A mining school's field group surveys hard-rock tunnels that nobody should enter first. It needs a wheeled inspection robot, driven by radio, that maps the tunnel and shows its walls in visible light and infrared. The floors are wet, stony and dark; there is no firedamp. The group builds and mends its machines with a saw, lathe, mill, drill and welding set.

The robot carries sensors that the group already has:
- three 16-channel lidars, 103 across and 72 high, each with one 1/4-20 thread and two 4 mm dowels 88.9 apart
- a scanning radar, 145 x 120 x 150
- four tracking cameras, 108 x 24.5 x 12.5
- a zoom camera and a thermal camera, which must look all round without unwinding
- a computer, 230 x 170 x 70.

A person behind the robot or beside its rear must be able to stop it. Wheels and camera then hold still while the computer goes on recording. A dead robot must still roll when pushed.

| Need | Target or limit |
|---|---|
| Robots a year | 2 |
| Length, width | at most 1,250 and 750 mm |
| Height, camera in any position | at most 1,450 mm |
| Mass | at most 135 kg |
| Ground clearance | at least 100 mm |
| Speed on the level | at least 0.8 m/s |
| Turning | on the spot |
| Slope | climb 20° briefly; hold on it without power |
| Survey time, with halts | 3 h |
| Supply | 24 V |
| Protection | IP44 |
| Camera tilt | at least 80° down and 40° up |
| Camera turned to look behind | within 2 s |
| Push or tow at the middle of either end | 1 kN |

# The design

**What the tunnel asks of the robot**

1. **Loads.** The mass budget is 105 kg: 50 for the base, 55 on top. My piece-by-piece estimate comes to about 120 kg, so I size with that, or 1.18 kN.
   - A 20° slope asks 1,180 N x sin 20° x 0.165 m / 2 = 33 N m a side.
   - Turning on the spot at a grip of 0.6 asks 0.6 x 1,180 N x 0.256 m / 0.56 m x 0.165 m = 53 N m a side.
   - For rough floors I take 3 g on the camera.

**Turning in a dead end**

2. **Four fixed wheels, steered by the speeds of the two sides.** A steered axle loses: at 35° of lock and a 512 mm wheelbase it turns about a point 730 mm away, not on the spot. The tyres are 330 mm across, the track 560. There is no suspension, so a wheel may lift on rough ground.

3. **Two motors and two belts, not four motors.** A suitable gearmotor reaches 262 mm from its axle. Two facing each other would overlap by 12 mm and take the battery's room. So each front axle is driven, and an 8MGT belt 36 wide turns the rear one. At the driver's 30 A the motor gives 1.27 N m x 79 x 0.8 = 80 N m; rated torque is 32. The belt then pulls 80 N m / 31.8 mm = 2.5 kN. Rear bearing housings slide in slots to tension it, which saves an idler.

4. **Gearmotors that hang on their axles.** An arm 351 long takes the reaction, 80 / 0.351 = 228 N, on a rubber bush. Each 42CrMo4 axle runs in two 6005 bearings, 46 between centres. The belt pulls 80 mm inward of the outer one, so at the motor's peak the inner one carries most: 2.5 kN x 80 / 46 = 4.3 kN, below its static rating of about 6 kN.

**Keeping battery gas and water apart from the drive electronics**

5. **A welded 5052 chassis with a bulkhead.** The lead-acid battery sits behind the bulkhead on a drawer; drivers and contactor lie ahead of it. Two low and two high vents of 16 mm bore give 4 cm² each way; IEC 62485-2 asks 2.7. The belts' notches stay open, low in the bulkhead.

6. **A separate sensor enclosure.** Built into the chassis, it would bury the drive bay. It is a folded 2 mm tub, 978 x 628, on two square tubes, held by six screws from below and joined by one plug. Inside, a frame of slotted 20 mm profile carries the deck, so the deck's foam seal bears no load.

**Seeing all round**

7. **Lidars on one bracket at the front**: one upright, one facing aft, one slanted 45°. The camera column hides up to about 32° behind the upright one; the camera's head, hanging toward it to look down, hides about 60°.

8. **A belt-driven pan-tilt camera.** A cable loop would have to unwind, so a slip ring passes power and Ethernet.
   - Pan: 0.32 N m x 20 x 0.8 = 5 N m at 120°/s. On a 20° slope a head that looks down turns the pan with 4.7 N m x sin 20° = 1.6 N m, and without a brake only friction would resist. So its motor has a brake like the tilt's, here good for 12 N m x 20 / 40 = 6 N m. That makes the motor 25 longer, and the column's skin rises over it in a dome behind the neck.
   - Tilt: 0.32 x 40 x 0.8 = 10 N m at 60°/s. A 5 kg head with its centre about 95 mm from the axis asks at most 4.7 N m. A brake of 12 N m holds it without power. At 3 g it asks 14 N m, all that the motor holds at rest (0.45 x 40 x 0.8): the tilt needs a stronger gear and brake, or the head must look level over rough floors.

   Fork, neck and foot are 6061; the skins are printed PA12.

**Knocks, stops and power**

9. **Bumpers of 20 x 2.5 S355 tube.** With 1 kN midway between stays 240 apart, the rear tube sees 60 N m / 537 mm³ = 112 MPa. A pull there passes through fourteen M4 cover screws. The front bumper sits on a profile tray braced to the nose.

10. **Two batteries.** With a single one, the motors' peaks could reset the computer. The drive has 20 Ah for 5 A on average, the sensors 30 Ah for 8 A. One stop loop opens the contactor, sets the wheel brakes and cuts the camera's motors, whose brakes then hold; the computer stays on. Stop buttons sit on the rear cover, the rear wall and the deck, all left of the middle: from the right they alone would ask a reach of about 560 mm over the deck. So a fourth, in the same loop, stands on the deck's right rear corner, about 215 mm from that side. A pull handle between the left wheels frees both wheel brakes.

11. **Leads with slack.** Every lead through the deck has a loop that lets the deck rise 250 mm. The rear cover has one plug and a loop of its own. The lead between the deck's two stop buttons is still drawn below leads that stay in the enclosure, and would catch them as the deck rises: it must be tied up under the deck, above them.

**Making two a year**

No dies pay at this number. Sawn, turned and milled parts suit the group's shop. Laser cutting, folding, spinning and printing don't: the group must be asked whether it will order these, spares included.
- Chassis, tub, deck and brackets: laser-cut 5052, bent or welded; bends keep an inner radius of at least the sheet's thickness.
- Rails, tray and frame: sawn profile, drilled or tapped in its core.
- Axles, hubs, housings and spindle: turned.
- Fork, neck and the camera's two large toothed wheels: milled. The fork's dowel holes are reamed with its three pieces screwed together.
- Rims: spun from DC01 sheet.
- Curved camera skins, sensor holders and hoods: printed in nylon powder.
- Bought: gearmotors, belts, wheel pulleys, bearings, tyres, batteries, drivers, slip ring, lamps and switches.

**Assembly and service**

1. Press in the nuts, weld and coat the chassis; fit glands, vents, breakers and the release handle.
2. Fit the axle units from outside, then pulleys and belts; jack the rear housings back.
3. Hang the gearmotors, anchor their arms, fit the drive plate and slide in the battery.
4. Close the end covers and bay lid; add rails, top plate and tray.
5. Set the enclosure on its dowels, screw it down, plug it in and equip it.
6. Fit the hubs and wheels.
7. Close the deck; mount the camera last.

For service the deck lifts off with all its sensors by eight screws; that takes two people. Four of the enclosure's six screws lie over the tyres, with about 50 mm for a short key.

**Check against the brief**

| Target | Verdict |
|---|---|
| 2 a year | met; nothing needs a die |
| Length, width | met: about 1,090 over the whip antennas, and 673 |
| Height | met: 1,291 at the worst tilt, 40° up |
| Mass | met by estimate: about 120 kg, though 14% over my budget; to be weighed |
| Clearance | met: 118 under the bearing flanges |
| Speed | met: 58 rpm gives 1.0 m/s |
| Turn on the spot | met from the motors' peak, 80 N m against 53, for seconds only |
| Slope | hold: met, 47 N m against 33. Climb: slightly above the rated 32 N m before rolling drag, so its duration is to be tested |
| 3 h | sensors: met on average loads with the lamps dimmed, 30 / 8 = 3.75 h; at their full 13 A they last 2.3 h. Drive: not shown; 20 / 5 = 4 h, or about 3.3 h after what a lead-acid battery loses at that rate, but the 5 A is an estimate, and cold and age take more. The current must be measured on a survey, and the battery sized to it. At its rated 24 A the drive lasts under an hour |
| 24 V | met by both batteries |
| IP44 | to be tested |
| Tilt | met: 90° down, 45° up |
| Look behind | met: 1.5 s at speed, plus about 0.1 s to start |
| 1 kN | met in the tubes; their fixings are to be tested |
| Sensors carried | met: all eleven units have seats, the lidars' with dowels 88.9 apart |
| Radio, darkness | router, hand controller and six 15 W lamps are drawn; range and light are to be tested, a halt on a lost link to be worked out |
| Stop and hold | met: wheels, pan and tilt are held by brakes, the pan with 6 N m against 1.6 on a 20° slope; its hold there is still to be tested. A stop button is within reach from the rear and from both sides of it, at the right about 215 mm in; from the front it is a reach of 750 |
| Push when dead | missed: the handle frees both brakes, but on a 20° slope up to 400 N sets the freed robot rolling with a hand between its wheels. The handle must move to the rear, clear of them, and let the brakes close when it is let go. To be worked out are the way of a sheathed rope past the battery and through the bulkhead, how the rear cover still comes off, and the pull that the hand must hold. The force needed to turn the gearmotors backward is to be tested |

Besides the tilt at 3 g, two weak spots remain. Just before the camera looks straight down, its shield passes the aft lidar by only a few millimetres: there the tilt must end at 80° down, or the lidar move forward. The rear wall's stop button ends on the bumper's line, so a leaning rock can press it first; the bumper must reach further aft.

I haven't yet put the moved brake handle or these other changes into the model below. The handle holds up the robot's release.

design.py (build123d, millimetres) builds the pieces and their assembly, and ends with product, the parts list, where each made piece names the folder of its shop programs. Its other words: bodies: what moves as one, the first standing still; joins: how the copies of a body hold; joints: a tree, each at 0 in the pose drawn; holds_by: the pair that keeps a setting, or hand, or load; couples: gears, screws, belts and cables; rolls: how it runs on the floor; cables: drawn only; order: each copy with the way it comes from, and how far; show: about six seconds of the product at work; along: threaded on before the wire is fixed; yearly: how many are made in a year; spec: the ratings, loads, sizes and flows of such a product; drives: what moves each axis; tools: tool points with their payload; tolerances: datums, sizes and fits that matter, by piece. Part 1 of 5:

FILE: design.py
"""Wheeled mine inspection robot: skid-steer base, sensor enclosure, pan-tilt camera, three lidars and a radar.

x points forward, y left, z up. Sizes come first, then the pieces, then the order in which they go together.
"""
import math
from contextlib import contextmanager
from functools import cache

from build123d import *


def corners(x, y, about=(0, 0)):
    return [(about[0] + i * x, about[1] + j * y) for i in (1, -1) for j in (1, -1)]


def polar(r, angle):
    return r * math.cos(math.radians(angle)), r * math.sin(math.radians(angle))


def circle_of(count, d, start=0):
    return [polar(d / 2, start + k * 360 / count) for k in range(count)]


# ---------------------------------------------------------------- standard sizes
SIDES = (1, -1)
PITCH = {3: 0.5, 4: 0.7, 5: 0.8, 6: 1.0, 8: 1.25, 12: 1.5, 16: 1.5, 20: 1.5, 22: 1.5, 32: 1.5}
CLEAR = {3: 3.4, 4: 4.5, 5: 5.5, 6: 6.6, 8: 9}
SUNK = {3: 6.72, 8: 17.92}  # ISO 10642 heads
PILOT = {2.9: 2.3, 3.5: 2.8, 4.2: 3.3}  # for thread-forming screws in PA12
CLINCH = {4: (5.4, 7.9, 2), 5: (6.4, 8.7, 2)}  # self-clinching nuts: shank, body, height
STUD_D, STUD_L = 5, 12  # flush-head clinch studs
NYLON = {4: (9, 4.3, 0.8), 5: (10, 5.3, 1)}  # sealing washers: outside, bore, thickness
STANDOFF_D, STANDOFF_H = 4.2, 8
BRIDGING_D, BRIDGING_T = 15, 2  # DIN 7349 washer M5: it spans a profile's slot and bears on the solid corners
PANEL_HOLE, BUSH_HOLE = 22.3, 12.2  # 22 mm controls to IEC 60947-5-1; M12 bushes and glands
GASKET_T, GASKET_GAP = 1.5, 1.25  # flat EPDM, free and squeezed
THICK_T, THICK_GAP = 2, 1.6  # the same under the camera
BAR, BAR_CORE, SLOT_DEPTH = 20, 4.2, 6  # 20-series slotted profile, slot 6
BAR_SLOT = [(3.1, 0), (3.1, 1.8), (5.5, 1.8), (5.5, 3.4), (2.9, SLOT_DEPTH)]  # half width, depth
BAR_TAP, BAR_SEAT = 16, 9
MOUNT_D, MOUNT_H = 20, 15  # rubber mounts
EDGE_BREAK = 0.3  # on cut edges that a hand meets: chamfered on the router, tumbled, or brushed on a blank before it is folded; it isn't drawn

# ---------------------------------------------------------------- bearing stack of axles, pan and tilt
BEARING_ID, BEARING_OD, BEARING_W = 25, 47, 12  # 6005-2RS
BEARING_SEAT, LEAD_IN = BEARING_OD - 0.02, 0.6  # N7
COLLAR_D, SHOULDER_D, SHOULDER_W = 32, 41, 3
CLIP_D, CLIP_T = 49.5, 1.75  # DIN 472, 47 x 1.75
SEAL_Z, SEAL_W = 4, 7  # DIN 3760, 32 x 47 x 7
HOUSING_D, HOUSING_NOSE, FLANGE_D, FLANGE_T = 58, 12, 84, 10
FLANGE_SCREWS = circle_of(4, 71, 45)
SEAT_D, NUT_M, RELIEF_D, RELIEF_W, THREAD_L = 22, 20, 17.6, 3, 11
KEYS = {6: (6, 3.5, 2.8), 8: (7, 4, 3.3)}  # DIN 6885, by width: height, depth in the shaft, depth in the hub
KEY_W, AXLE_KEY_W = 6, 8
PULLEY_GAP = 7.5

# ---------------------------------------------------------------- wheels and their drive
AXLE_X, AXLE_Z, TRACK = 256, 165, 560
TYRE_R, LUGS = 165, 14  # 13 x 5.00-6
TYRE_WALL = [(76, 40, 4), (89, 43.6), (93, 51, 4), (114, 55.5, 40), (140, 53, 14), (149, 40, 20), (152, 16, 60)]
TYRE_ROOM = [(70, 30), (88, 35, 10), (110, 49, 20), (136, 47, 10), (143, 34, 20), (145, 14)]
TYRE_RIBS = [(98, 51.5, 3), (127, 53.5, 2)]  # on each side wall: radius, across, half width
TREAD = [(120, 50), (136, 56.5), (159, 56.5, 5), (TYRE_R, 20, 60)]
LUG = [(31, 2), (22, -6), (-12, 26), (-30, 58), (-15, 58), (2, 30)]  # round the tyre, across it
RIM_T, RIM_R = 2, 4
RIM = [(25.1, RIM_T), (50, RIM_T), (51, 18), (73.6, 18), (74, 42), (89, 46)]  # dished face; bead seat 152
WHEEL_BOLTS, HUB_SCREWS = circle_of(4, 72, 45), circle_of(4, 35)
HUB_DOWELS, DOWEL_D, DOWEL_IN, DOWEL_OUT = circle_of(2, 35, 45), 6, 8, 6  # they carry the torque from axle to hub
VALVE_R, VALVE_D = 63, 11.5  # for a TR13 stem
RIM_STUDS, RIM_NUT_WAY = circle_of(4, 72), 11  # they keep the rim's halves together; their nuts lie in holes of the hub
WHEEL_CLOCK = {1: -3, -1: 23}  # front, rear
STACK_Y, WHEEL_GAP = 239, 34  # outer face of the outer bearing
WHEEL_Z = TRACK / 2 - STACK_Y
HEAD_D, HEAD_FROM, HEAD_TO, SPIGOT_D, SPIGOT_TO = 48, 13, 33, 18, 47
HUB_D, HUB_FROM, HUB_BOSS_D, HUB_TO = 92, 27, 50, 45
WHEEL_FLANGE_D, HOUSING_SCREWS, NUT_PLATE = 94, corners(32, 23), (84, 68, 6)  # the flange covers the slots of its screws
SLACKEN, TIGHTEN = 3, 1  # the rear housings slide so far forward and back
JACK_X, JACK, JACK_SCREWS = -195, (16, 40, 12), ((0, 13), (0, -13))
# Carbon-cord 8MGT belt, 36 wide: the gearmotor's peak of 80 N m pulls 2.5 kN, 210 N on each of the twelve teeth in mesh
# The pulleys come from the belt's maker with its own groove, which is drawn by arcs and straight flanks
WHEEL_PULLEY = dict(teeth=25, pitch=8, under=0.8, root=2.3, depth=3.5, flank=14, tip=0.9, width=38, bore=BEARING_ID, key=AXLE_KEY_W)
GUIDE_D, GUIDE_T, BELT_W, BELT_T = 68, 1.5, 36, 2.4
WHEEL_SEAT = WHEEL_PULLEY["width"] + 2 * GUIDE_T
PULLEY_FROM = -2 * BEARING_W - WHEEL_GAP - PULLEY_GAP
PULLEY_TO, BELT_Y = PULLEY_FROM - WHEEL_SEAT, STACK_Y + PULLEY_FROM - WHEEL_SEAT / 2
AXLE_SEAT_D, PULLEY_KEY, OUTPUT_KEY = BEARING_ID - 0.04, 36, 56  # at 80 N m the keys bear 76 and 44 MPa
AXLE_CAP_D, AXLE_CAP_T = 35, 6
GEARBOX, OUTPUT_D, OUTPUT_L, BRAKE_D, GEARMOTOR_L = 64, 35, 76, 56, 262
MOTOR_Y = STACK_Y + PULLEY_TO - OUTPUT_L / 2
GEARBOX_FACE, GEARBOX_PILOT, GEARBOX_SCREWS = 34, 44, corners(24, 24)  # the mounting face on each side
# A torque arm on the gearbox reaches back to the bulkhead, where the belly is stiff: 80 N m put 228 N on its rubber bush
TORQUE_ARM_L, TORQUE_ARM_T, TORQUE_ARM_HEAD, TORQUE_ARM_EYE = 351, 6, 68, 36
BUSH, BUSH_CORE = (20, 12), (12, 8, 16)  # outside and length; the steel core's outside, bore and length
ANCHOR, ANCHOR_SCREWS = (32, 20, 50), ((9, 0), (-9, 0))
TORQUE_ARM_Y = MOTOR_Y - GEARBOX_FACE - TORQUE_ARM_T / 2
ANCHOR_X, ANCHOR_Y = AXLE_X - TORQUE_ARM_L, TORQUE_ARM_Y - (BUSH_CORE[2] + ANCHOR[1]) / 2
# A pull handle between the left wheels swings the release levers of both brakes by a wire rope, and locks by a twist
RELEASE_AT, RELEASE_R, RELEASE_T, RELEASE_GROOVE, RELEASE_PULL, RELEASE_DEPTH = 218, 41, 6, 50, 14, 30
RELEASE_X, RELEASE_Z = AXLE_X - RELEASE_AT, AXLE_Z + RELEASE_R

# ---------------------------------------------------------------- chassis
SIDE_Y, SIDE_T, BELLY_Z, BELLY_T, ROOF_Z, ROOF_T = 210, 4, 125, 3, 354, 4
INNER_Y, FLOOR_Z = SIDE_Y - SIDE_T, BELLY_Z + BELLY_T
ROOF_X, NOSE_X, NOSE_TOP, NOSE_LOW, BELLY_X, LIP = 275, 410, 250, 180, 330, 26
BROW = math.degrees(math.atan2(ROOF_Z - NOSE_TOP, NOSE_X - ROOF_X))
CHIN = math.degrees(math.atan2(NOSE_LOW - BELLY_Z, NOSE_X - BELLY_X))
COVER_T, COVER_R, SEAT_T, SEAT_W, TAPE_T, TAPE_W = 2, 7, 3, 22, 1.5, 18  # seat and foam tape
END_YS, HEAD_ROW, BROW_ROWS, NOSE_ROW, TOE_ROW = (INNER_Y - SEAT_W / 2, 65), 14, (80, 146), 35, LIP + 11  # screws, along each face
CONTROL_ROW = 128  # down the brow, clear of the top plate
COVER_CONTROLS = {"stop": 160, "key": 110, "charge": -70, "power": -160}  # y
COVER_SOCKET_Z, COVER_SOCKET, COVER_SOCKET_SCREWS = 215, (44, 28, 22), ((0, 20), (0, -20))  # one 12-pole plug takes all that is on the rear cover
SIDE_BREAKERS, BREAKER_Z = {"Main breaker": -55, "Charge breaker": 10, "Control breaker": 60}, 290  # x, in the left side plate
BREAKERS = {"Main breaker": (50, 20, 45), "Charge breaker": (28, 14, 35), "Control breaker": (28, 14, 35)}  # cases, behind the panel
STATUS_LAMPS = [(95, y) for y in range(-166, -111, 18)]
BAY_X, BAY_L, BAY_W, BAY_LID_T, BAY_LAP = 46, 318, 296, 2, 22  # it opens over the drives only
BAY_SCREWS = [(BAY_X + x, s * (BAY_W / 2 + 11)) for x in (-150, -50, 50, 150) for s in SIDES]
BULKHEAD_X, BULKHEAD_T, HARNESS, BAY_BREATHER = -125, 3, (-90, 0), (-90, 100)
BULKHEAD_GLANDS = {"plus": (12, 160, 290), "minus": (12, 130, 320), "cover": (16, -150, 326)}  # thread, y, z
# The battery's room breathes through two vents low in the rear cover and two in the roof: 4 cm2 each way, where IEC 62485-2 asks 2.7
VENT_M, VENT_BORE, ROOF_VENTS, CHIN_VENTS = 20, 16, [(-190, s * 60) for s in SIDES], [(69, s * 150) for s in SIDES]
RAIL_Y, RAIL_L, RAIL_SCREWS, RAIL_NUTS = 198, 540, (-240, -80, 80, 240), (-170, 0, 170)
SIDE_SCREWS = [(-245, 332), (245, 332), (-99, 284), (-99, 227)]  # x, z; they shut the threads for accessories
PACKS = {"Drive": dict(size=(167, 181, 154), at=(-213, 0), back=55, hole=STUD_D), "Payload": dict(size=(240, 170, 130), at=(0, 0), back=18, hole=CLEAR[5])}
STRAP_T, STRAP_W, STRAP_FOOT, PAD_T, PAD_GAP = 2, 80, 28, 3, 2
RUNNER, RUNNER_X, RUNNER_Y, RUNNER_SCREWS = (180, 12, 32), -230, 106, (-70, 70)  # the drive battery slides out on them, 3 over the cover's seat
PACK_Z, PACK_SCREW_X, PACK_PIN_Z = FLOOR_Z + RUNNER[2], -283, 11
HANDLE, HANDLE_H, HANDLE_D, HANDLE_Z = 200, 40, 10, 40
PACK_PLUG, PACK_PLUG_AT = (16, 40, 36), (-30, 118)  # 50 A connector on the battery's back: size of each half; y and z of their joint
PACK_FUSE, PACK_FUSE_AT = (14, 50, 20), (-45, 80)  # the pack's own fuse, ahead of that connector
SHELF_Z, SHELF_T, SHELF = 218, 3, (-110, 190, 140)  # drive plate: rear, front, half width
SHELF_POSTS, LEAD_SLOT_X = [(x, s * y) for x, y in ((170, 30), (-90, 110)) for s in SIDES], -30
TUBE_D, TUBE_WALL, BUMPER_HALF, BUMPER_END, BUMPER_BEND, BUMPER_R = 20, 2.5, 218, 68, 45, 40
REAR_BUMPER, STAY_D, STAY_Y = (-492, 220), 16, 120
BACKING, BACKING_T, BRACE_Z = (150, 188, 242), 6, 200  # half width, bottom, top

# ---------------------------------------------------------------- top plate and front tray
TOP_Z, TOP_T = ROOF_Z + BAR, 5
TOP_REAR, TOP_FRONT, TOP_HALF, TOP_CLIP = -345, 500, 310, (400, 215)
TOP_HOLES = [(478, y) for y in range(-175, 176, 50)]
TOP_SLOT, TOP_SLOTS, TOP_EYES = (100, 20), ((367, 254), (425, 254)), ((365, 300), (390, 300))  # at each clipped corner
TOP_WINDOW, TOP_NOTCH = (470, 350), (-295, 203)  # over the bay lid and the vents; over the rear cover's upper screws: x, half width
RISER, RISER_WALL, RISER_L, RISER_Y, RISER_BOLTS, RISER_PIN = 45, 3, 640, 228, (-305, 0, 305), 150
RISER_NUT_D, RISER_NUT_L = 9, 14
TRAY_X, TRAY_Y, TRAY_Z, TRAY_L, TRAY_T = 425, 120, 139, 120, 6
TRAY_BACK, TRAY_NOSE = TRAY_X + 10, TRAY_X + TRAY_L
SHOE, SHOE_T, SHOE_L, SHOE_HOLE = 25, 5, 50, 15  # steel angles under the front bumper
SHOE_Y, FRONT_BUMPER = TRAY_Y - SHOE_HOLE, (TRAY_NOSE + 8, TRAY_Z + BAR / 2 + SHOE_T + TUBE_D / 2)
ANGLE_L, ANGLE_HOLE = 28, 18  # corner brackets

# ---------------------------------------------------------------- enclosure
TUB_L, TUB_W, TUB_T, TUB_LIP = 978, 628, 2, 16
TUB_Z = TOP_Z + TOP_T + RISER
DECK_Z, DECK_T, DECK_PLAY, SKIRT = 630, 3, 1, 21
FOAM_T, FOAM_GAP = 5, 3.5
TUB_TOP, TUB_FLOOR = DECK_Z - DECK_T - FOAM_GAP, TUB_Z + TUB_T
EYE_Z, WINDOW_L, WINDOW_H, HOLDER_L, HOLDER_H = 508, 190, 48, 216, 76
WINDOW_SCREWS = [(x, y) for x in range(-100, 101, 50) for y in (30, 0, -30) if y or abs(x) == 100]
TRACKER, TRACKER_SCREWS, TRACKER_PLUG = (108, 24.5, 12.5), ((25, 0), (-25, 0)), (40, 0)  # tracking camera, two M3 at 50
USB_WAY = (18, 10)  # passes the body of a USB 3 Micro-B plug
LAMP_HOLE, LAMP_SCREWS, LAMP_M, BEZEL_D, BEZEL_T, SIDE_LAMP_X, END_LAMP_Y = 50, corners(25, 25), 32, 82, 8, 198, 184
# The controls of the rear wall stand in a shallow well: the mushroom's whole head is proud of the wall, and ends on the bumper's line
WELL_AT, WELL, WELL_DEPTH, WELL_RIM, WELL_SKIN = (269, 517), (58, 150), 16, 11, 3
WELL_CONTROLS, WELL_BREAKER = {"stop": 48, "main": 2, "charge": -33}, -61  # up from its middle
WELL_SCREWS = [(s * (WELL[0] + WELL_RIM) / 2, y) for s in SIDES for y in (-75, -25, 25, 75)]
HARNESS_SOCKET, DRAIN = (-455, 100), (-455, -100)  # in the floor
BREATHER = (0, 578)
ANTENNA_YS, ANTENNA_Z, ANTENNA_L, ANTENNA_LEAN = (-230, -198, 131, 163), 585, 140, 9
ANTENNA_OUT, ANTENNA_ELBOW = 7, 12.5  # the rigid elbow ends inside the bumper's line; only the soft whip leans past it
FRAME_Y, FRAME_L, FRAME_POSTS, FRAME_ROW, FRAME_Z = 265, 920, (-360, -125, 125, 420), 165, DECK_Z - DECK_T - BAR / 2
ADAPTER, ADAPTER_T, ADAPTER_ROW = 320, 6, 147
ADAPTER_SCREWS = [(i * ADAPTER_ROW / 2, j * ADAPTER_ROW / 2) for i in range(-2, 3) for j in range(-2, 3) if 2 in (abs(i), abs(j))]
DECK_SCREWS = [(x, s * FRAME_Y) for s in SIDES for x in (-447, -ADAPTER_ROW, ADAPTER_ROW, 447)]
ROSETTE_D, ROSETTE_H, ROSETTE_SEAT = 32, 5, 1.5
DECK_STOP = (-192, 222)  # a mushroom that stands free on the deck, left of the column, with 100 of room for a palm
RIGHT_STOP = (-450, -120)  # another for a person at the right, behind the position tag
RACK, RACK_T, RACK_MOUNTS = (190, 430, 195), 3, corners(105, 180, (310, 0))  # equipment plate
RACK_Z = TUB_FLOOR + MOUNT_H
COMPUTER_AT, COMPUTER, COMPUTER_FEET = (-310, -35), (230, 170, 70), corners(95, 97)
ROUTER_AT = (-360, 145)
# Cased units: size, M4 holes in the sole, sockets on top
UNITS = {
    "Motor driver": ((90, 70, 30), ((35, 25), (-35, -25)), [(-28, -20), (-28, 20), (0, -20), (28, 20), (28, 0), (28, -20)]),
    "Contactor": ((60, 46, 50), ((22, 0), (-22, 0)), corners(17, 12)),
    "Return bar": ((70, 20, 14), ((20, 0), (-20, 0)), [(x, 0) for x in range(-26, 27, 13)]),
    "Terminal block": ((76, 40, 24), ((28, 0), (-28, 0)), [(x, y) for x in (-27, -9, 9, 27) for y in (-10, 10)]),
    "Stop relay": ((46, 32, 30), ((15, 0), (-15, 0)), ((-14, 0), (0, 0), (14, 0))),
    "Junction box": ((50, 40, 24), ((17, 12), (-17, -12)), corners(14, 10)),
    "Payload fuse": ((70, 30, 28), ((26, 0), (-26, 0)), ((22, 0), (-22, 0))),
    "Lidar interface": ((70, 60, 28), ((27, 22), (-27, -22)), ((22, 0), (-22, 14), (-22, -14))),
    "Network switch": ((90, 100, 28), ((35, 40), (-35, -40)), [(x, y) for x in (24, -24) for y in (-33, -11, 11, 33)]),
    "Converter": ((100, 60, 35), ((40, 22), (-40, -22)), ((-35, 0), (35, -18), (35, 0), (35, 18))),
    "Fuse block": ((100, 64, 30), ((40, 0), (-40, 0)), [(x, y) for y in (20, -20) for x in (-40, -20, 0, 20, 40)]),
    "Router": ((100, 90, 32), ((40, 35), (-40, -35)), [(-38, y) for y in (-30, -10, 10, 30)] + [(36, 15), (36, -15)]),
    "Video encoder": ((120, 90, 26), ((50, 35), (-50, -35)), ((-35, -30), (35, -30), (0, -30))),
}
SOCKET_D, SOCKET_H = 11, 6
SHELF_UNITS = [("Motor driver", (135, 80)), ("Motor driver", (135, -80)), ("Contactor", (-72, 0)), ("Return bar", (-72, -50)), ("Terminal block", (36, -100))]
RACK_UNITS = [*(("Lidar interface", (380, y)) for y in (-130, -60, 10)), ("Network switch", (370, 110)), ("Converter", (255, -135)), ("Fuse block", (255, -55)), ("Payload fuse", (240, 11)),
              ("Stop relay", (308, 11)), ("Junction box", (240, 165)), ("Junction box", (296, 165))]
BOARDS = {"Base board": (110, 90), "Lamp board": (110, 90), "Pan-tilt board": (76, 110)}
# Where the leads plug into each board
PLUGS = {
    "Base board": {"supply": (-38, 25), "coil": (-42, -10), "stop": (-42, 2), "left brake": (-42, -22), "right brake": (-42, -33), "panel": (8, 36),
                   "left": (47, 22), "right": (47, -22), "harness": (47, 0)},
    "Lamp board": {"supply": (-38, -24), "host": (-44, 18), **{k: (45, 13 * k - 32.5) for k in range(6)}},
    "Pan-tilt board": {"supply": (8, -47), "head": (0, 47), "pan": (29, 14), "tilt": (29, -14), "pan encoder": (29, 29), "tilt encoder": (29, -29), "brake": (29, 0),
                       "pan home": (-31, 34), "tilt home": (-20, 47), "pan brake": (29, 43)},
}
PLUG_H = 7
BOARD_T, BOARD_EDGE, BASE_BOARD_AT, LAMP_BOARD_AT = 1.6, 5, (25, 0), (255, 90)

# ---------------------------------------------------------------- sensors on the deck
LIDAR_D, LIDAR_H, LIDAR_BASE, LIDAR_CAP, LIDAR_DOWELS = 103, 72, 19, 15, 88.9  # one 1/4-20 thread, two 4 mm dowels
PERCH_T, PERCH_W, POST_X, POST_FOOT, POST_TOP, POST_END = 4, 108, 326, 300, 822, 446
TOP_LIDAR_X, REAR_LIDAR_Z, SLANT, SLANT_AT = 392, 763, 45, 62
RAMP_X, RAMP_KNEE, RAMP_TOE_Z, RAMP_END = 362, 767, 678, 490
POST_SCREWS, RAMP_SCREWS, TOE_SCREWS = ([(x, s * y) for s in SIDES] for x, y in ((309, 40), (344, 42), (467, 38)))
TOE_BLOCK, LEG_H = (30, 104, 20), 24
TOE_BLOCK_X = 473
ENTRY_AT, ENTRY, ENTRY_FLOOR, ENTRY_GLANDS, ENTRY_SCREWS = (398, -65), (84, 80, 33), 3, ((-22, -19), (-22, 19), (6, 0)), ((30, 28), (30, -28), (-34, 0))
RADAR_AT, RADAR, RADAR_Z, RADOME_D, RADOME_H = (-315, 230), (145, 120, 81), 679, 82, 69
RADAR_SCREWS, STAND_HALF, STAND_W, STAND_T = corners(40, 38), 62, 112, 3
STAND_SCREWS = [(s * 77, y) for s in SIDES for y in (-44, 10)]
RADAR_GLAND = (-432, 205)
TAG_AT, TAG, TAG_SCREWS = (-296, -250), (148, 120, 85), [(s * 66, y) for s in SIDES for y in (10, 52)]
TAG_LEAD = (TAG_AT[0], TAG_AT[1] + 40)
DECK_GLANDS = [RADAR_GLAND, TAG_LEAD, *((ENTRY_AT[0] + x, ENTRY_AT[1] + y) for x, y in ENTRY_GLANDS)]
TAG_VENT, TAG_STUB, TAG_BUTTON = (-45, -16), (-50, 33), (6, 36)
CRADLE_AT, CRADLE_LEAN, CRADLE_SCREWS, PAD = (-42, 262), 28, ((45, -24), (-45, -24)), (150, 90, 32)

# ---------------------------------------------------------------- pan-tilt camera; z from the foot's sole, lenses toward -y
CAMERA_Z, PAN_POSE, TILT_POSE, TILT_Z = DECK_Z + ADAPTER_T + 2 * THICK_GAP, 3, 2, 356
TILT_DOWN, TILT_UP = 90, 45
FOOT_R, FOOT_TOP_R, FOOT_BORE, FOOT_FLOOR, FOOT_H, LID_SPIGOT, LID_TOP = 92.5, 90, 80, 12, 126, 120, 135
FOOT_WALL = [(76, 0), (FOOT_R, 9), (FOOT_R, 58), (FOOT_TOP_R, FOOT_H)]
EAR_R, EAR_W, EAR_Z, EAR_SCREWS = 109, 54, (42, 52), ((18, 100), (-18, 100))
LUG_ROOT, LUG_TIP, LUG_R, LUG_SEAT = (80, 28, 69), (66, 37, 64), 115, 59  # width, bottom, top
LUG_PANEL, LUG_PANEL_DEPTH = ((9, 35.5), (25, 39.5), (25, 60.5), (9, 62.5)), 1.5  # sunk in each end: along it from the root, and up
HATCH_X, HATCH_Z, HATCH_SCREWS = 54, (62, 120), corners(69, 20, (0, 91))
SEAM_Z, SEAM_DEPTH, SEAM_ARC, SEAM_SAW = (47, 49), 1, 90, 50  # the groove under the hatch runs out at both ends
SEAL_GAP = 1  # under hatch and covers: their foam tape is squeezed by a third
FOOT_BOLTS, TIE_SCREWS = circle_of(4, 90), circle_of(4, 136, 45)
PAN_STACK, PAN_GAP, SPINDLE_BORE, SPINDLE_FLANGE = 150, 10, 12, (74, 6)
SPINDLE_SCREWS, RING_SCREWS = circle_of(4, 62, 45), circle_of(3, 42)
BIG_PULLEY = dict(teeth=60, pitch=5, under=0.57, root=1.5, depth=2.1, flank=2, tip=0.5, width=12, bore=SEAT_D, key=KEY_W)  # HTD 5M, groove H5M of ISO 13050
SMALL_PULLEY = dict(BIG_PULLEY, teeth=15, depth=2, flank=10, tip=0.4, screw=6)  # screw: its set screw, from the inner flange
# The tilt's high-power belt is 15 wide, with seven teeth in mesh: the head at rest pulls 100 N, the brake 251 and the stalled motor 293, of about 450 allowed
TILT_PULLEY, TILT_PINION = dict(BIG_PULLEY, width=16.5), dict(SMALL_PULLEY, teeth=18, flank=6, tip=0.5, width=16.5, screw=12)
TILT_HUB, NUT_RECESS, BELT_RELIEF = 12, 44, (54, 2)  # the nut is sunk in the pulley; round it the cover is relieved: radius, wall
BIG_HOLES, TILT_HOLES, PAN_BELT_W, TILT_BELT_W, SMALL_BELT_T = (circle_of(6, 62, 30), 20), (circle_of(6, 66, 30), 16), 9, 15, 1.6
STEPPER, STEPPER_SHAFT, STEPPER_SCREWS = 42, 25, circle_of(4, 28, 45)  # NEMA 17 with planetary head
GEARHEAD_D, GEARHEAD_L, STEPPER_L, BRAKE_L, ENCODER_L = 36, 38, 40, 25, 10
MOTOR_PILOT, PILOT_DEPTH, MOTOR_WAY, MOTOR_SUNK = 22.1, 2.5, 14, 11
PAN_MOTOR_Y, TILT_MOTOR = 72, (-28, 264)  # belts 350-5M and 400-5M
STAGE_Z, STAGE_T, CHEEK_X, CHEEK_T, BRIDGE_Z, BRIDGE_T = 140, 8, 43, 15, 205, 10
CHEEK_OUT, CHEEK_Z = CHEEK_X + CHEEK_T, STAGE_Z + STAGE_T
CHEEK = [(-62, CHEEK_Z), (72, CHEEK_Z), (72, 310, 40), (38, 410, 30), (-36, 410, 30), (-62, 350, 40)]
CHEEK_SCREWS, BRIDGE_SCREWS, SHELL_SCREWS = (-48, 5, 58), (42, 62), ((-5, 302), (45, 304))
CHEEK_DOWELS, BEARING_FLOAT = (-22, 32), 0.3  # only the drive side's bearing sets the shaft endwise
DRIVER_D, DRIVER_TOP, DRIVER_SCREW, ROTOR_D, ROTOR_FLAT, ROTOR_STUB = 11, 222.5, (0, 36), 8, 3, 9
HOME_R, TILT_SENSOR, PT_BOARD_AT = 38, (9, 403), (-6, 272)
PAN_SENSOR, PAN_MARK = polar(HOME_R, 122), (-HOME_R, 0)
LEVER_T, LEVER_HUB, LEVER_W, LEVER_R, FLATS = 8, 46, 12, 41.5, 27
STOP_R, STOP_D, OVERRUN = 35, 17, 0.5
STOP_LEAD = math.degrees(math.asin((LEVER_W + STOP_D) / 2 / STOP_R)) + OVERRUN
STOP_ANGLES = (90 + TILT_DOWN + STOP_LEAD, 90 - TILT_UP - STOP_LEAD)
ROLLER_D, ROLLER_H, ROLLER_ALONG, ROLLER_PUSH, ROLLER_THROW = 24, 19.5, 35, 6, 3
COLUMN_R, FLANK_R, COLUMN_FRONT, COLUMN_BACK, COLUMN_LOW, COLUMN_CHAMFER = 93, 152, 72, 112, 138, 150
COLUMN_CHIN, CHIN_R, CROWN, SKIN, COVER_RIM = 155, 22, 8, 3, 6
SLOT_Z, SLOT_HALF, SLOT_LIP = 315, (35, 38), 2.5
PAN_DOME_D, PAN_DOME_TOP = 46, 334  # in the slot's floor, over the pan motor's brake and encoder: bore and top
COVER_SCREWS = ((-57, 333), (50, 392), (97, 291), (97, 160), (-52, 160))
TILT_WASHER, TILT_HEAD, TILT_BORE, DUCT_D, BUSH_D, NECK_KEY_X = 1.5, 10, 14, 13, 14, 16
NECK_HALF, NECK_DEPTH, NECK_TOP, CAP_R = 24, 30, 90, 29  # heights of neck and head count from the tilt axis
NECK = [(NECK_HALF, 0.25), (NECK_HALF, 62, 12), (34, 78, 4), (34, NECK_TOP)]
CAP_SCREWS, CAP_SEAT, NECK_SCREWS = corners(12, 20), 30, corners(26, 20)
HOOD_FRONT, HOOD_BACK, HOOD_HALF, HOOD_TOP, ROOF_SLOPE = -168, 146, (104, 94), 211, 5.5
PLATE_HALF, PLATE_Y, PLATE_T = 89, (-154, 138), 6
HOOD_SCREWS = [(s * 83, y) for s in SIDES for y in (-135, -70, 70, 119)]
FACE_T, LENS_Z, ZOOM, THERMAL, PANE_T, PANE_SEAT = 6, 156, (52, 50), (-32, 32), 3, 1.5  # windows: x, diameter
# The lenses stand 1 behind the face: from the rim of its glass the zoom sees out to 34 degrees, the thermal camera to 21
OPTICS_Z, OPTICS_Y, OPTICS_T, LENS_Y, MODULE_BACK = 126, (-145, -63), 2, HOOD_FRONT + FACE_T + 1, -68
OPTICS_SCREWS, MODULE_SCREWS, ENCODER_AT = ((56, -52), (-46, -52)), (-126, -80), (0, 71)
HOOD_LIFT, HOOD_SHIFT = 8, 14  # the hood lifts off its plate, and then forward past the lenses
SHIELD_GAP, SHIELD_POSTS = 11, corners(60, 95, (0, -10))
SHIELD = [(-190, 116, 0), (-140, 118, 0), (156, 118, 0), (185, 109, 7)]  # y, half width, droop
SHIELD_HEM = [(-194, 140), (-180, 131), (14, 128), (42, 152), (195, 150)]
SHIELD_VENTS = (-85, -10, 62, 126)


# ================================================================ features, used inside BuildPart
CUT, COMMON = Mode.SUBTRACT, Mode.INTERSECT
UP, DOWN, FORE, AFT, LEFT, RIGHT = (Vector(v) for v in ((0, 0, 1), (0, 0, -1), (1, 0, 0), (-1, 0, 0), (0, 1, 0), (0, -1, 0)))
STANDING = (Align.CENTER, Align.CENTER, Align.MIN)


def outline(points):
    """A sketch through corners (x, y), rounded where a third number gives a radius."""
    with BuildSketch() as sketch:
        Polygon(*[p[:2] for p in points], align=None)
        for x, y, *radius in points:
            if radius and radius[0]:
                fillet(sketch.vertices().sort_by_distance((x, y, 0))[0], radius[0])
    return sketch.sketch


def both_sides(half):
    """Half an outline and its image in x = 0."""
    return [*half, *((-p[0], *p[1:]) for p in reversed(half) if p[0])]


def rectangle(x0, x1, y0, y1, r=0):
    return [(x0, y0, r), (x1, y0, r), (x1, y1, r), (x0, y1, r)]


def prism(plane, shape, start, end, mode=Mode.ADD):
    sketch = outline(shape) if isinstance(shape, list) else shape
    extrude(plane.offset(start) * sketch, amount=end - start, dir=plane.z_dir, mode=mode)


def block(x0, x1, y0, y1, z0, z1, r=0, mode=Mode.ADD):
    prism(Plane.XY, rectangle(x0, x1, y0, y1, r), z0, z1, mode)


def slab(length, width, z0, z1, r=0, mode=Mode.ADD):
    block(-length / 2, length / 2, -width / 2, width / 2, z0, z1, r, mode)


def turned(profile, mode=Mode.ADD):
    """A profile (radius, z) revolved about z."""
    revolve(Plane.XZ * outline(profile), Axis.Z, mode=mode)


def at_z(points, z):
    return [(x, y, z) for x, y in points]


def at_x(points, x):
    return [(x, y, z) for y, z in points]


def on(plane, points, z=0):
    return [plane.from_local_coords((x, y, z)) for x, y in points]


def shifted(points, by):
    return [(x + by[0], y + by[1]) for x, y in points]


def pins(d, points, along, length, mode=Mode.ADD):
    with Locations(*[Plane(p, z_dir=along).location for p in points]):
        Cylinder(d / 2, length, align=STANDING, mode=mode)


def disc(d, z0, z1, mode=Mode.ADD):
    pins(d, [(0, 0, z0)], UP, z1 - z0, mode)


def holes(d, points, along, depth):
    pins(d, points, along, depth, CUT)


def tapped(m, points, along, depth):
    """Blind threads: the tap drill goes two pitches deeper."""
    holes(m - PITCH[m], points, along, depth + 2 * PITCH[m])
    holes(m, points, along, depth)


def countersunk(m, points, along, depth):
    holes(CLEAR[m], points, along, depth)
    with Locations(*[Plane(p, z_dir=along).location for p in points]):
        Cone(SUNK[m] / 2, CLEAR[m] / 2, (SUNK[m] - CLEAR[m]) / 2, align=STANDING, mode=CUT)


def bore(d, point, along, depth):
    """A fitting bore with a lead-in."""
    holes(d, [point], along, depth)
    with Locations(Plane(point, z_dir=along).location):
        Cone(d / 2 + LEAD_IN, d / 2, LEAD_IN, align=STANDING, mode=CUT)


def slots(plane, length, width, points, depth, angle=0):
    with BuildSketch(plane) as sketch:
        with Locations(*points):
            SlotOverall(length, width, rotation=angle)
    extrude(sketch.sketch, amount=depth, dir=plane.z_dir, mode=CUT)


def strip(points, t, r):
    """The section of sheet that lies left of a line of corners, bent to the inner radius r."""
    line = [Vector(p) for p in points]
    ways = [(b - a).normalized() for a, b in zip(line, line[1:])]
    near, far = [], []
    for p, a, b in zip(line, ways[:1] + ways, ways + ways[-1:]):
        q, turn = p + UP.cross(a + b) * (t / (1 + a.dot(b))), a.cross(b).Z
        radii = (0, 0) if abs(turn) < 1e-9 else (r + t, r) if turn > 0 else (r, r + t)
        near.append((p.X, p.Y, radii[0]))
        far.append((q.X, q.Y, radii[1]))
    return near + far[::-1]


def bent(plane, points, t, start, end, r=None, mode=Mode.ADD):
    prism(plane, strip(points, t, r or t), start, end, mode)


def folded_lid(length, width, t, top, hem):
    """A sheet with a skirt folded down on four sides; the long skirts lap the short ones at the corners."""
    edge = 2 * t + 1
    for plane, half, run, lap in ((Plane.YZ, width / 2, length / 2, 0), (Plane.XZ, length / 2, width / 2, t + 0.5)):
        bent(plane, [(half, hem), (half, top), (-half, top), (-half, hem)], t, edge - run, run - edge)
        for s in SIDES:
            prism(plane, rectangle(s * half, s * (half - t), hem, top - edge), lap - run, run - lap)


def pulley_r(pulley):
    return pulley["teeth"] * pulley["pitch"] / math.pi / 2 - pulley["under"]


def groove_side(pulley):
    """Half a groove that opens along x: the centre of its root arc, both ends of its straight flank, the centre of its tip radius, and where that meets the rim."""
    r, root, tip = pulley_r(pulley), pulley["root"], pulley["tip"]
    centre, along, across = Vector(r - pulley["depth"] + root, 0), Vector(polar(1, pulley["flank"])), Vector(polar(1, pulley["flank"] + 90))
    start = centre + across * (root + tip)
    crest = start + along * (math.sqrt((r - tip) ** 2 - start.dot(across) ** 2) - start.dot(along))
    return centre, centre + across * root, crest - across * tip, crest, crest.normalized() * r


def toothed(pulley):
    """The rim of a pulley: round roots, flanks that open outward, and rounded tips."""
    centre, low, high, _, rim = groove_side(pulley)
    image, beyond = lambda p: Vector(p.X, -p.Y), rim + FORE * pulley["depth"]
    with BuildSketch() as groove:
        with BuildLine():
            ThreePointArc(image(low), centre - FORE * pulley["root"], low)
            for side in (Vector, image):
                Line(side(low), side(high))
                TangentArc(side(high), side(rim), tangent=side(high - low))
            Polyline(rim, beyond, image(beyond), image(rim))
        make_face()
    with BuildSketch() as wheel:
        Circle(pulley_r(pulley))
        with PolarLocations(0, pulley["teeth"]):
            add(groove.sketch, mode=CUT)
    extrude(wheel.sketch, amount=pulley["width"])


def loop(wheels, out):
    """The face inside a belt that runs anticlockwise over wheels (x, y, r); r is negative on a roller behind the belt."""
    runs = []
    for (x0, y0, r0), (x1, y1, r1) in zip(wheels, wheels[1:] + wheels[:1]):
        angle = math.atan2(y1 - y0, x1 - x0) - math.acos((r0 - r1) / math.hypot(x1 - x0, y1 - y0))
        n = Vector(math.cos(angle), math.sin(angle))
        runs.append((Vector(x0, y0) + n * (r0 + out), Vector(x1, y1) + n * (r1 + out)))
    with BuildSketch() as sketch:
        with BuildLine():
            for (a, b), (c, _) in zip(runs, runs[1:] + runs[:1]):
                Line(a, b)
                TangentArc(b, c, tangent=b - a)
        make_face()
    return sketch.sketch


def belt(wheels, t, width):
    """A toothed belt by its back; its teeth are left off"""
    with BuildPart() as p:
        prism(Plane.XY, loop(wheels, t), -width / 2, width / 2)
        prism(Plane.XY, loop(wheels, 0), -width, width, CUT)
    return p.part


def lathe_part(profile):
    with BuildPart() as p:
        turned(profile)
    return p.part


def ring(outer, inner, z0, z1):
    return lathe_part(rectangle(inner / 2, outer / 2, z0, z1))


def hexagon(across, z0, z1, mode=Mode.ADD):
    prism(Plane.XY, circle_of(6, across / math.cos(math.pi / 6)), z0, z1, mode)


def bar_section():
    with BuildSketch() as sketch:
        RectangleRounded(BAR, BAR, 1.5)
        Circle(BAR_CORE / 2, mode=CUT)
        with PolarLocations(BAR / 2, 4):
            Polygon(*[(-depth, w) for w, depth in both_sides(BAR_SLOT)][::-1], align=None, mode=CUT)
    return sketch.sketch


def slotted_bar(length, tapped_ends=(), across=(), down=(), sunk=()):
    """Profile along x about its middle: M5 in the core's ends, holes across (y) and down (z), and seats for heads in the top slot."""
    with BuildPart() as p:
        prism(Plane.YZ, bar_section(), -length / 2, length / 2)
        for s in tapped_ends:
            holes(5, [(s * length / 2, 0, 0)], FORE * -s, BAR_TAP)
        if across:
            holes(CLEAR[5], [(x, -BAR / 2, 0) for x in across], LEFT, BAR)
        if down or sunk:
            holes(CLEAR[5], [(x, 0, BAR / 2) for x in (*down, *sunk)], DOWN, BAR)
        if sunk:
            holes(BAR_SEAT, [(x, 0, BAR / 2) for x in sunk], DOWN, SLOT_DEPTH)
    return p.part


# ================================================================ chassis: flat 5052 plates, TIG welded
def brow(end=1):
    """The sloping face of an end cover: x runs down it, z out of it."""
    return Plane((end * ROOF_X, 0, ROOF_Z), x_dir=(end * math.cos(math.radians(BROW)), 0, -math.sin(math.radians(BROW))),
                 z_dir=(end * math.sin(math.radians(BROW)), 0, math.cos(math.radians(BROW))))


NOSE = Plane((NOSE_X, 0, NOSE_TOP), x_dir=DOWN, z_dir=FORE)
CHIN_FACE = Plane((BELLY_X, 0, BELLY_Z), x_dir=(math.cos(math.radians(CHIN)), 0, math.sin(math.radians(CHIN))), z_dir=(math.sin(math.radians(CHIN)), 0, -math.cos(math.radians(CHIN))))
END_SCREWS = [(face, [(along, s * y) for along, ys in rows for y in ys for s in SIDES]) for face, rows in (
    (brow(), [(HEAD_ROW, END_YS), *((row, END_YS[:1]) for row in BROW_ROWS)]), (NOSE, [(NOSE_ROW, END_YS[:1])]), (CHIN_FACE, [(TOE_ROW, END_YS)]))]
LIP_END = shifted([polar(LIP, CHIN)], (BELLY_X, BELLY_Z))[0]


SIDE_NUTS = shifted(JACK_SCREWS, (JACK_X, AXLE_Z)) + SIDE_SCREWS


def side_wall(x, z):
    """A plane on the outside of the left side plate."""
    return Plane((x, SIDE_Y, z), x_dir=FORE, z_dir=LEFT)


RELEASE_PLACE = side_wall(RELEASE_X, RELEASE_Z)


def side_blank():
    """The rear axle's housing sits in slots."""
    slide, rear, face = SLACKEN + TIGHTEN, ((SLACKEN - TIGHTEN) / 2 - AXLE_X, AXLE_Z), Plane.XZ.offset(-SIDE_Y)
    prism(Plane.XZ, both_sides([(BELLY_X, BELLY_Z, 6), (NOSE_X, NOSE_LOW, COVER_R + COVER_T), (NOSE_X, NOSE_TOP, COVER_R + COVER_T), (ROOF_X, ROOF_Z)]), -SIDE_Y, -INNER_Y)
    for d, points in ((HOUSING_D + 0.3, [(0, 0)]), (CLEAR[6], HOUSING_SCREWS)):
        holes(d, on(face, shifted(points, (AXLE_X, AXLE_Z))), RIGHT, SIDE_T)
        slots(face, d + slide, d, shifted(points, rear), SIDE_T)
    holes(CLINCH[5][0], on(face, SIDE_NUTS), RIGHT, SIDE_T)


def make_side_plate():
    with BuildPart() as p:
        side_blank()
    return p.part


def make_breaker_side_plate():
    """The left one: between its wheels it carries the breakers and the brakes' release"""
    with BuildPart() as p:
        side_blank()
        holes(BUSH_HOLE, [(x, SIDE_Y, BREAKER_Z) for x in SIDE_BREAKERS.values()], RIGHT, SIDE_T)
        holes(PANEL_HOLE, [RELEASE_PLACE.origin], RIGHT, SIDE_T)
    return p.part


def strap_screws(pack):
    return corners(STRAP_W / 2 - 12, PACKS[pack]["size"][1] / 2 + STRAP_FOOT - 8)


RUNNER_FEET = [(RUNNER_X + x, s * RUNNER_Y) for x in RUNNER_SCREWS for s in SIDES]
PACK_PINS = [(s * RUNNER_Y, PACK_Z + PACK_PIN_Z) for s in SIDES]
ANCHOR_FEET = [p for s in SIDES for p in shifted(ANCHOR_SCREWS, (ANCHOR_X, s * ANCHOR_Y))]


def make_belly_pan():
    with BuildPart() as p:
        bent(Plane.XZ, both_sides([(BELLY_X, BELLY_Z), LIP_END])[2:] + [(BELLY_X, BELLY_Z), LIP_END], BELLY_T, -INNER_Y, INNER_Y)
        holes(CLEAR[5], at_z(ANCHOR_FEET + SHELF_POSTS + RUNNER_FEET, BELLY_Z), UP, BELLY_T)
    return p.part


def make_bulkhead():
    """Welded to belly, sides and roof, it keeps the battery's gas from the drives. Leads pass in glands; the belts' notches end 100 below the battery's valves"""
    with BuildPart() as p:
        half = [(128, FLOOR_Z), (128, 212, 8), (185, 212, 8), (185, FLOOR_Z), (INNER_Y, FLOOR_Z), (INNER_Y, ROOF_Z - ROOF_T)]
        prism(Plane.YZ, both_sides(half), BULKHEAD_X, BULKHEAD_X + BULKHEAD_T)
        for m, y, z in BULKHEAD_GLANDS.values():
            holes(m + 0.2, [(BULKHEAD_X, y, z)], FORE, BULKHEAD_T)
        holes(DOWEL_D, at_x(PACK_PINS, BULKHEAD_X), FORE, BULKHEAD_T)
    return p.part


BAY_MOUTH = rectangle(BAY_X - BAY_L / 2, BAY_X + BAY_L / 2, -BAY_W / 2, BAY_W / 2, 10)


def make_chassis_roof():
    with BuildPart() as p:
        slab(2 * ROOF_X - 8, 2 * INNER_Y, ROOF_Z - ROOF_T, ROOF_Z)
        prism(Plane.XY, BAY_MOUTH, ROOF_Z - ROOF_T, ROOF_Z, CUT)
        holes(CLINCH[5][0], [(x, s * RAIL_Y, ROOF_Z) for x in RAIL_SCREWS for s in SIDES], DOWN, ROOF_T)
        holes(CLINCH[4][0], at_z(BAY_SCREWS, ROOF_Z), DOWN, ROOF_T)
        holes(VENT_M + 0.3, at_z(ROOF_VENTS, ROOF_Z), DOWN, ROOF_T)
    return p.part


def bay_blank(t):
    block(BAY_X - BAY_L / 2 - BAY_LAP, BAY_X + BAY_L / 2 + BAY_LAP, -BAY_W / 2 - BAY_LAP, BAY_W / 2 + BAY_LAP, 0, t, 12)
    holes(CLEAR[4], at_z(BAY_SCREWS, 0), UP, t)


def make_bay_lid():
    with BuildPart() as p:
        bay_blank(BAY_LID_T)
        holes(16.2, at_z([HARNESS], 0), UP, BAY_LID_T)
        holes(BUSH_HOLE, at_z([BAY_BREATHER], 0), UP, BAY_LID_T)
    return p.part


def make_bay_gasket():
    with BuildPart() as p:
        bay_blank(GASKET_T)
        prism(Plane.XY, BAY_MOUTH, 0, GASKET_T, CUT)
    return p.part


def end_line(toe, head, depth=0):
    """From this far up the chin to this far down the brow, at a depth under the skin."""
    a, b = CHIN_FACE.from_local_coords((toe, 0, -depth)), brow().from_local_coords((head, 0, -depth))
    low, top = (depth * math.tan(math.radians(45 - angle / 2)) for angle in (CHIN, BROW))
    return [(a.X, a.Z), (NOSE_X - depth, NOSE_LOW + low), (NOSE_X - depth, NOSE_TOP - top), (b.X, b.Z)]


def end_holes(d):
    for face, points in END_SCREWS:
        holes(d, on(face, points), -face.z_dir, BELLY_T + SEAT_T)


def end_opening(width):
    """What lies inside a land of this width under the screws."""
    half = END_YS[0] - width / 2
    bent(Plane.XZ, end_line(TOE_ROW + width / 2, HEAD_ROW + width / 2), 12, -half, half, 1, CUT)


SILL_END = HEAD_ROW + SEAT_W / 2


def make_cover_seat():
    """Lies on the belly's lip and runs up both side plates; with the sill it is welded in all round"""
    with BuildPart() as p:
        bent(Plane.XZ, end_line(8, SILL_END, BELLY_T), SEAT_T, -INNER_Y, INNER_Y)
        end_opening(SEAT_W)
        end_holes(CLINCH[4][0])
    return p.part

def make_cover_sill():
    """Closes the seat under the roof"""
    knee = (ROOF_T - BELLY_T * math.cos(math.radians(BROW))) / math.sin(math.radians(BROW))
    line = [end_line(0, along, BELLY_T)[-1] for along in (SILL_END, knee)]
    with BuildPart() as p:
        bent(Plane.XZ, [*line, (ROOF_X - 24, ROOF_Z - ROOF_T)], SEAT_T, -INNER_Y, INNER_Y)
        end_holes(CLINCH[4][0])
    return p.part


def make_cover_tape():
    """Squeezed by a third, down to the washers that lie in its holes"""
    half = END_YS[0] + TAPE_W / 2
    with BuildPart() as p:
        bent(Plane.XZ, end_line(TOE_ROW - TAPE_W / 2, HEAD_ROW - TAPE_W / 2, BELLY_T - TAPE_T), TAPE_T, -half, half, 2 * SEAT_T)
        end_opening(TAPE_W)
        end_holes(10.2)
    return p.part


def end_cover():
    """Chin, nose and brow in one sheet."""
    bent(Plane.XZ, end_line(LIP + 0.5, 0), COVER_T, 0.5 - INNER_Y, INNER_Y - 0.5, COVER_R)
    end_holes(CLEAR[4])


BRACES = [(s * TRAY_Y, BRACE_Z) for s in SIDES]
STAYS = [(s * STAY_Y, REAR_BUMPER[1]) for s in SIDES]
SOCKET_FEET = shifted(COVER_SOCKET_SCREWS, (0, COVER_SOCKET_Z))


def make_nose_backing():
    """Welded inside each cover; it spreads the load of the bumper"""
    half, low, top = BACKING
    with BuildPart() as p:
        prism(Plane.YZ, rectangle(-half, half, low, top, 5), -BACKING_T, 0)
        holes(CLEAR[8], at_x(STAYS, 0), AFT, BACKING_T)
        holes(5, at_x(BRACES, 0), AFT, BACKING_T)
        holes(4, at_x(SOCKET_FEET, 0), AFT, BACKING_T)
    return p.part


def make_front_cover():
    with BuildPart() as p:
        end_cover()
        holes(CLEAR[5], at_x(BRACES, NOSE_X), AFT, COVER_T)
    return p.part


def make_rear_cover():
    face = brow()
    with BuildPart() as p:
        end_cover()
        holes(PANEL_HOLE, on(face, [(CONTROL_ROW, -y) for y in COVER_CONTROLS.values()]), -face.z_dir, COVER_T)
        holes(VENT_M + 0.3, on(CHIN_FACE, CHIN_VENTS), -CHIN_FACE.z_dir, COVER_T)
        holes(8.2, [face.from_local_coords((s, -y, 0)) for s, y in STATUS_LAMPS], -face.z_dir, COVER_T)
        holes(CLEAR[8], at_x(STAYS, NOSE_X), AFT, COVER_T)
    return p.part


def bumper_line():
    x, y = polar(BUMPER_END, 90 + BUMPER_BEND)
    return [(x, -BUMPER_HALF - y), (0, -BUMPER_HALF), (0, BUMPER_HALF), (x, BUMPER_HALF + y)]


def bumper_tube():
    with BuildLine() as path:
        FilletPolyline(*bumper_line(), radius=BUMPER_R)
    with BuildSketch(Plane(path.line @ 0, z_dir=path.line % 0)) as section:
        Circle(TUBE_D / 2)
        Circle(TUBE_D / 2 - TUBE_WALL, mode=CUT)
    sweep(section.sketch, path.line)


def make_rear_bumper():
    with BuildPart() as p:
        bumper_tube()
    return p.part


def make_front_bumper():
    with BuildPart() as p:
        bumper_tube()
    return p.part


SHOE_HOLES = [(s * SHOE_HOLE, SHOE_T + BAR / 2) for s in SIDES]


def make_bumper_shoe():
    """Welded under the tube, it hooks over the tray's nose: a push goes straight into the end of an arm. Its heel is the origin"""
    with BuildPart() as p:
        block(0, SHOE, -SHOE_L / 2, SHOE_L / 2, 0, SHOE)
        block(SHOE_T, SHOE, -SHOE_L, SHOE_L, SHOE_T, SHOE, mode=CUT)
        holes(CLEAR[5], at_x(SHOE_HOLES, 0), FORE, SHOE_T)
    return p.part


STAY_L = -REAR_BUMPER[0] - NOSE_X
STAY_END = STAY_L - 7


def make_bumper_stay():
    """Coped to the tube and welded to it"""
    with BuildPart() as p:
        disc(STAY_D, 0, STAY_END)
        holes(TUBE_D, [(0, -STAY_D, STAY_L)], LEFT, 2 * STAY_D)
        tapped(8, [(0, 0, 0)], UP, 18)
    return p.part


def make_rail():
    return slotted_bar(RAIL_L, sunk=RAIL_SCREWS)


# ================================================================ axles and wheels; z runs outward from the outer bearing
def bearing_end(gap):
    return -2 * BEARING_W - gap


def journal(gap, spacer, seat):
    """From the nut's end to the collar: thread, relief, pulley seat and bearing seat."""
    step = bearing_end(gap) - spacer + 1
    relief = step - 0.5 - seat
    tip = relief - RELIEF_W - THREAD_L
    return [(NUT_M / 2 - 1.5, tip), (NUT_M / 2, tip + 1.5), (NUT_M / 2, relief - RELIEF_W), (RELIEF_D / 2, relief - RELIEF_W), (RELIEF_D / 2, relief),
            (SEAT_D / 2 - 0.5, relief), (SEAT_D / 2 - 0.01, relief + 0.5), (SEAT_D / 2 - 0.01, step), (BEARING_ID / 2 - 0.5, step), (BEARING_ID / 2, step + 0.5),
            (BEARING_ID / 2, 0), (COLLAR_D / 2 - 0.5, 0), (COLLAR_D / 2, 1)]


def key_middle(gap, spacer, seat):
    return bearing_end(gap) - spacer - seat / 2


def keyseat(d, width, length, middle):
    depth = KEYS[width][1]
    slots(Plane((d / 2 - depth, 0, middle), x_dir=UP, z_dir=FORE), length, width, [(0, 0)], depth + 1)


def keyway_to(d, width):
    return d / 2 + KEYS[width][2]


AXLE_STEP, AXLE_TAP = bearing_end(WHEEL_GAP) - 1, 22


def axle_end(driven):
    """Where the cap bears. The axle ends 1 short of it, so that the screw clamps rings, sleeves, pulley and hollow output."""
    return PULLEY_TO - OUTPUT_L * driven


def axle_keys(driven):
    """Length and middle."""
    return [(PULLEY_KEY, PULLEY_FROM - WHEEL_SEAT / 2)] + [(OUTPUT_KEY, PULLEY_TO - OUTPUT_L / 2)] * driven


def axle_profile(driven):
    tip, seat, r = axle_end(driven) + 1, AXLE_SEAT_D / 2, HEAD_D / 2 - 0.02
    return [(seat - 1, tip), (seat, tip + 1), (seat, AXLE_STEP), (BEARING_ID / 2, AXLE_STEP), (BEARING_ID / 2, 0), (COLLAR_D / 2 - 0.5, 0), (COLLAR_D / 2, 1),
            (COLLAR_D / 2, HEAD_FROM), (r - 0.5, HEAD_FROM), (r, HEAD_FROM + 0.5), (r, HEAD_TO - 0.6), (r - 0.6, HEAD_TO),
            (SPIGOT_D / 2 - 0.1, HEAD_TO), (SPIGOT_D / 2 - 0.1, SPIGOT_TO - 1.5), (SPIGOT_D / 2 - 1.6, SPIGOT_TO)]


def axle(driven):
    line = axle_profile(driven)
    with BuildPart() as p:
        turned([(0, line[0][1]), *line, (0, SPIGOT_TO)])
        for length, middle in axle_keys(driven):
            keyseat(AXLE_SEAT_D, AXLE_KEY_W, length, middle)
        tapped(8, [(0, 0, line[0][1])], UP, AXLE_TAP)
        tapped(6, at_z(HUB_SCREWS, HEAD_TO), DOWN, 12)
        holes(DOWEL_D, at_z(HUB_DOWELS, HEAD_TO), DOWN, DOWEL_IN)
    return p.part


def make_drive_axle():
    return axle(True)


def make_rear_axle():
    return axle(False)


def make_axle_cap():
    with BuildPart() as p:
        disc(AXLE_CAP_D, 0, AXLE_CAP_T)
        countersunk(8, [(0, 0, 0)], UP, AXLE_CAP_T)
    return p.part


def housing_outside(gap, flange, flange_d):
    end, r, rim = bearing_end(gap) - SHOULDER_W, HOUSING_D / 2, flange_d / 2
    return [(r - 1, end), (r, end + 1), (r, flange), (rim - 0.5, flange), (rim, flange + 0.5), (rim, flange + FLANGE_T - 0.5), (rim - 0.5, flange + FLANGE_T),
            (r, flange + FLANGE_T), (r, HOUSING_NOSE - 1), (r - 1, HOUSING_NOSE)]


def housing_bore(gap):
    return [(BEARING_SEAT / 2 + LEAD_IN, HOUSING_NOSE), (BEARING_SEAT / 2, HOUSING_NOSE - 1), (BEARING_SEAT / 2, bearing_end(gap)), (SHOULDER_D / 2, bearing_end(gap)),
            (SHOULDER_D / 2, bearing_end(gap) - SHOULDER_W)]


def housing(gap, flange, flange_d, hole, bolts):
    with BuildPart() as p:
        turned(housing_outside(gap, flange, flange_d) + housing_bore(gap))
        disc(CLIP_D, 0, CLIP_T + 0.1, CUT)
        holes(hole, at_z(bolts, flange), UP, FLANGE_T)
    return p.part


WHEEL_FLANGE = SIDE_Y - STACK_Y
WHEEL_HOUSING = (WHEEL_GAP, WHEEL_FLANGE, WHEEL_FLANGE_D)


def make_bearing_housing():
    return housing(*WHEEL_HOUSING, CLEAR[6], HOUSING_SCREWS)


def make_nut_plate():
    """Inside the side plate, round the housing: the housing's screws are driven from outside"""
    with BuildPart() as p:
        slab(*NUT_PLATE[:2], -NUT_PLATE[2], 0, 14)
        disc(HOUSING_D + 0.3, -NUT_PLATE[2], 0, CUT)
        holes(6, at_z(HOUSING_SCREWS, 0), DOWN, NUT_PLATE[2])
    return p.part


def make_belt_jack():
    """Its screw pushes the rear housing back until the belt has 700 N in each run, and backs up the housing's screws"""
    length, width, height = JACK
    with BuildPart() as p:
        slab(length, width, 0, height)
        holes(CLEAR[5], at_z(JACK_SCREWS, 0), UP, height)
        holes(6, [(-length / 2, 0, height / 2)], FORE, length)
    return p.part


SLEEVE_BORE = BEARING_ID + 0.1


def sleeve_bore(length):
    return [(SLEEVE_BORE / 2 + LEAD_IN, length), (SLEEVE_BORE / 2, length - LEAD_IN), (SLEEVE_BORE / 2, 0)]


def sleeve_outside(length):
    return [(COLLAR_D / 2, 0), (COLLAR_D / 2, length - LEAD_IN), (COLLAR_D / 2 - LEAD_IN, length)]


def sleeve(length):
    return lathe_part(sleeve_outside(length) + sleeve_bore(length))


def make_axle_sleeve():
    return sleeve(WHEEL_GAP)


def make_pulley_sleeve():
    return sleeve(PULLEY_GAP)


def keyed_bore(pulley, length):
    d, key_w = pulley["bore"], pulley["key"]
    bore(d, (0, 0, length), DOWN, length)
    block(0, keyway_to(d, key_w), -key_w / 2, key_w / 2, 0, length, mode=CUT)


def keyed_pulley(pulley):
    toothed(pulley)
    keyed_bore(pulley, pulley["width"])


def make_wheel_pulley():
    with BuildPart() as p:
        keyed_pulley(WHEEL_PULLEY)
    return p.part


def make_belt_guide():
    return ring(GUIDE_D, BEARING_ID + 0.3, 0, GUIDE_T)


HUB_FACE = WHEEL_Z - RIM_T
HUB_OUTSIDE = [(HUB_D / 2 - 1, HUB_FROM), (HUB_D / 2, HUB_FROM + 1), (HUB_D / 2, HUB_FACE - 1), (HUB_D / 2 - 1, HUB_FACE), (HUB_BOSS_D / 2 - 0.05, HUB_FACE),
               (HUB_BOSS_D / 2 - 0.05, HUB_TO - 1), (HUB_BOSS_D / 2 - 1, HUB_TO)]
HUB_BORE = [(SPIGOT_D / 2 + 0.1, HUB_TO), (SPIGOT_D / 2 + 0.1, HEAD_TO), (HEAD_D / 2, HEAD_TO), (HEAD_D / 2, HUB_FROM + 0.6), (HEAD_D / 2 + 0.6, HUB_FROM)]


def make_wheel_hub():
    """It hides the rim's nuts, so that they can't be taken for wheel nuts."""
    with BuildPart() as p:
        turned(HUB_OUTSIDE + HUB_BORE)
        holes(CLEAR[6], at_z(HUB_SCREWS, HUB_TO), DOWN, HUB_TO - HEAD_TO)
        holes(DOWEL_D + 0.1, at_z(HUB_DOWELS, HEAD_TO), UP, DOWEL_OUT + 1)
        holes(8, at_z(WHEEL_BOLTS, HUB_FACE), DOWN, HUB_FACE - HUB_FROM)
        holes(RIM_NUT_WAY, at_z(RIM_STUDS, HUB_FACE), DOWN, HUB_FACE - HUB_FROM)
    return p.part


def rim_dish(stud_hole):
    turned(strip(RIM[::-1], RIM_T, RIM_R))
    holes(CLEAR[8], at_z(WHEEL_BOLTS, 0), UP, RIM_T)
    holes(stud_hole, at_z(RIM_STUDS, 0), UP, RIM_T)


def make_rim_half():
    """The outer half, with the studs and the valve."""
    with BuildPart() as p:
        rim_dish(STUD_D)
        holes(VALVE_D, [(0, VALVE_R, 10)], UP, 12)
    return p.part


def make_inner_rim_half():
    with BuildPart() as p:
        rim_dish(CLEAR[5])
    return p.part
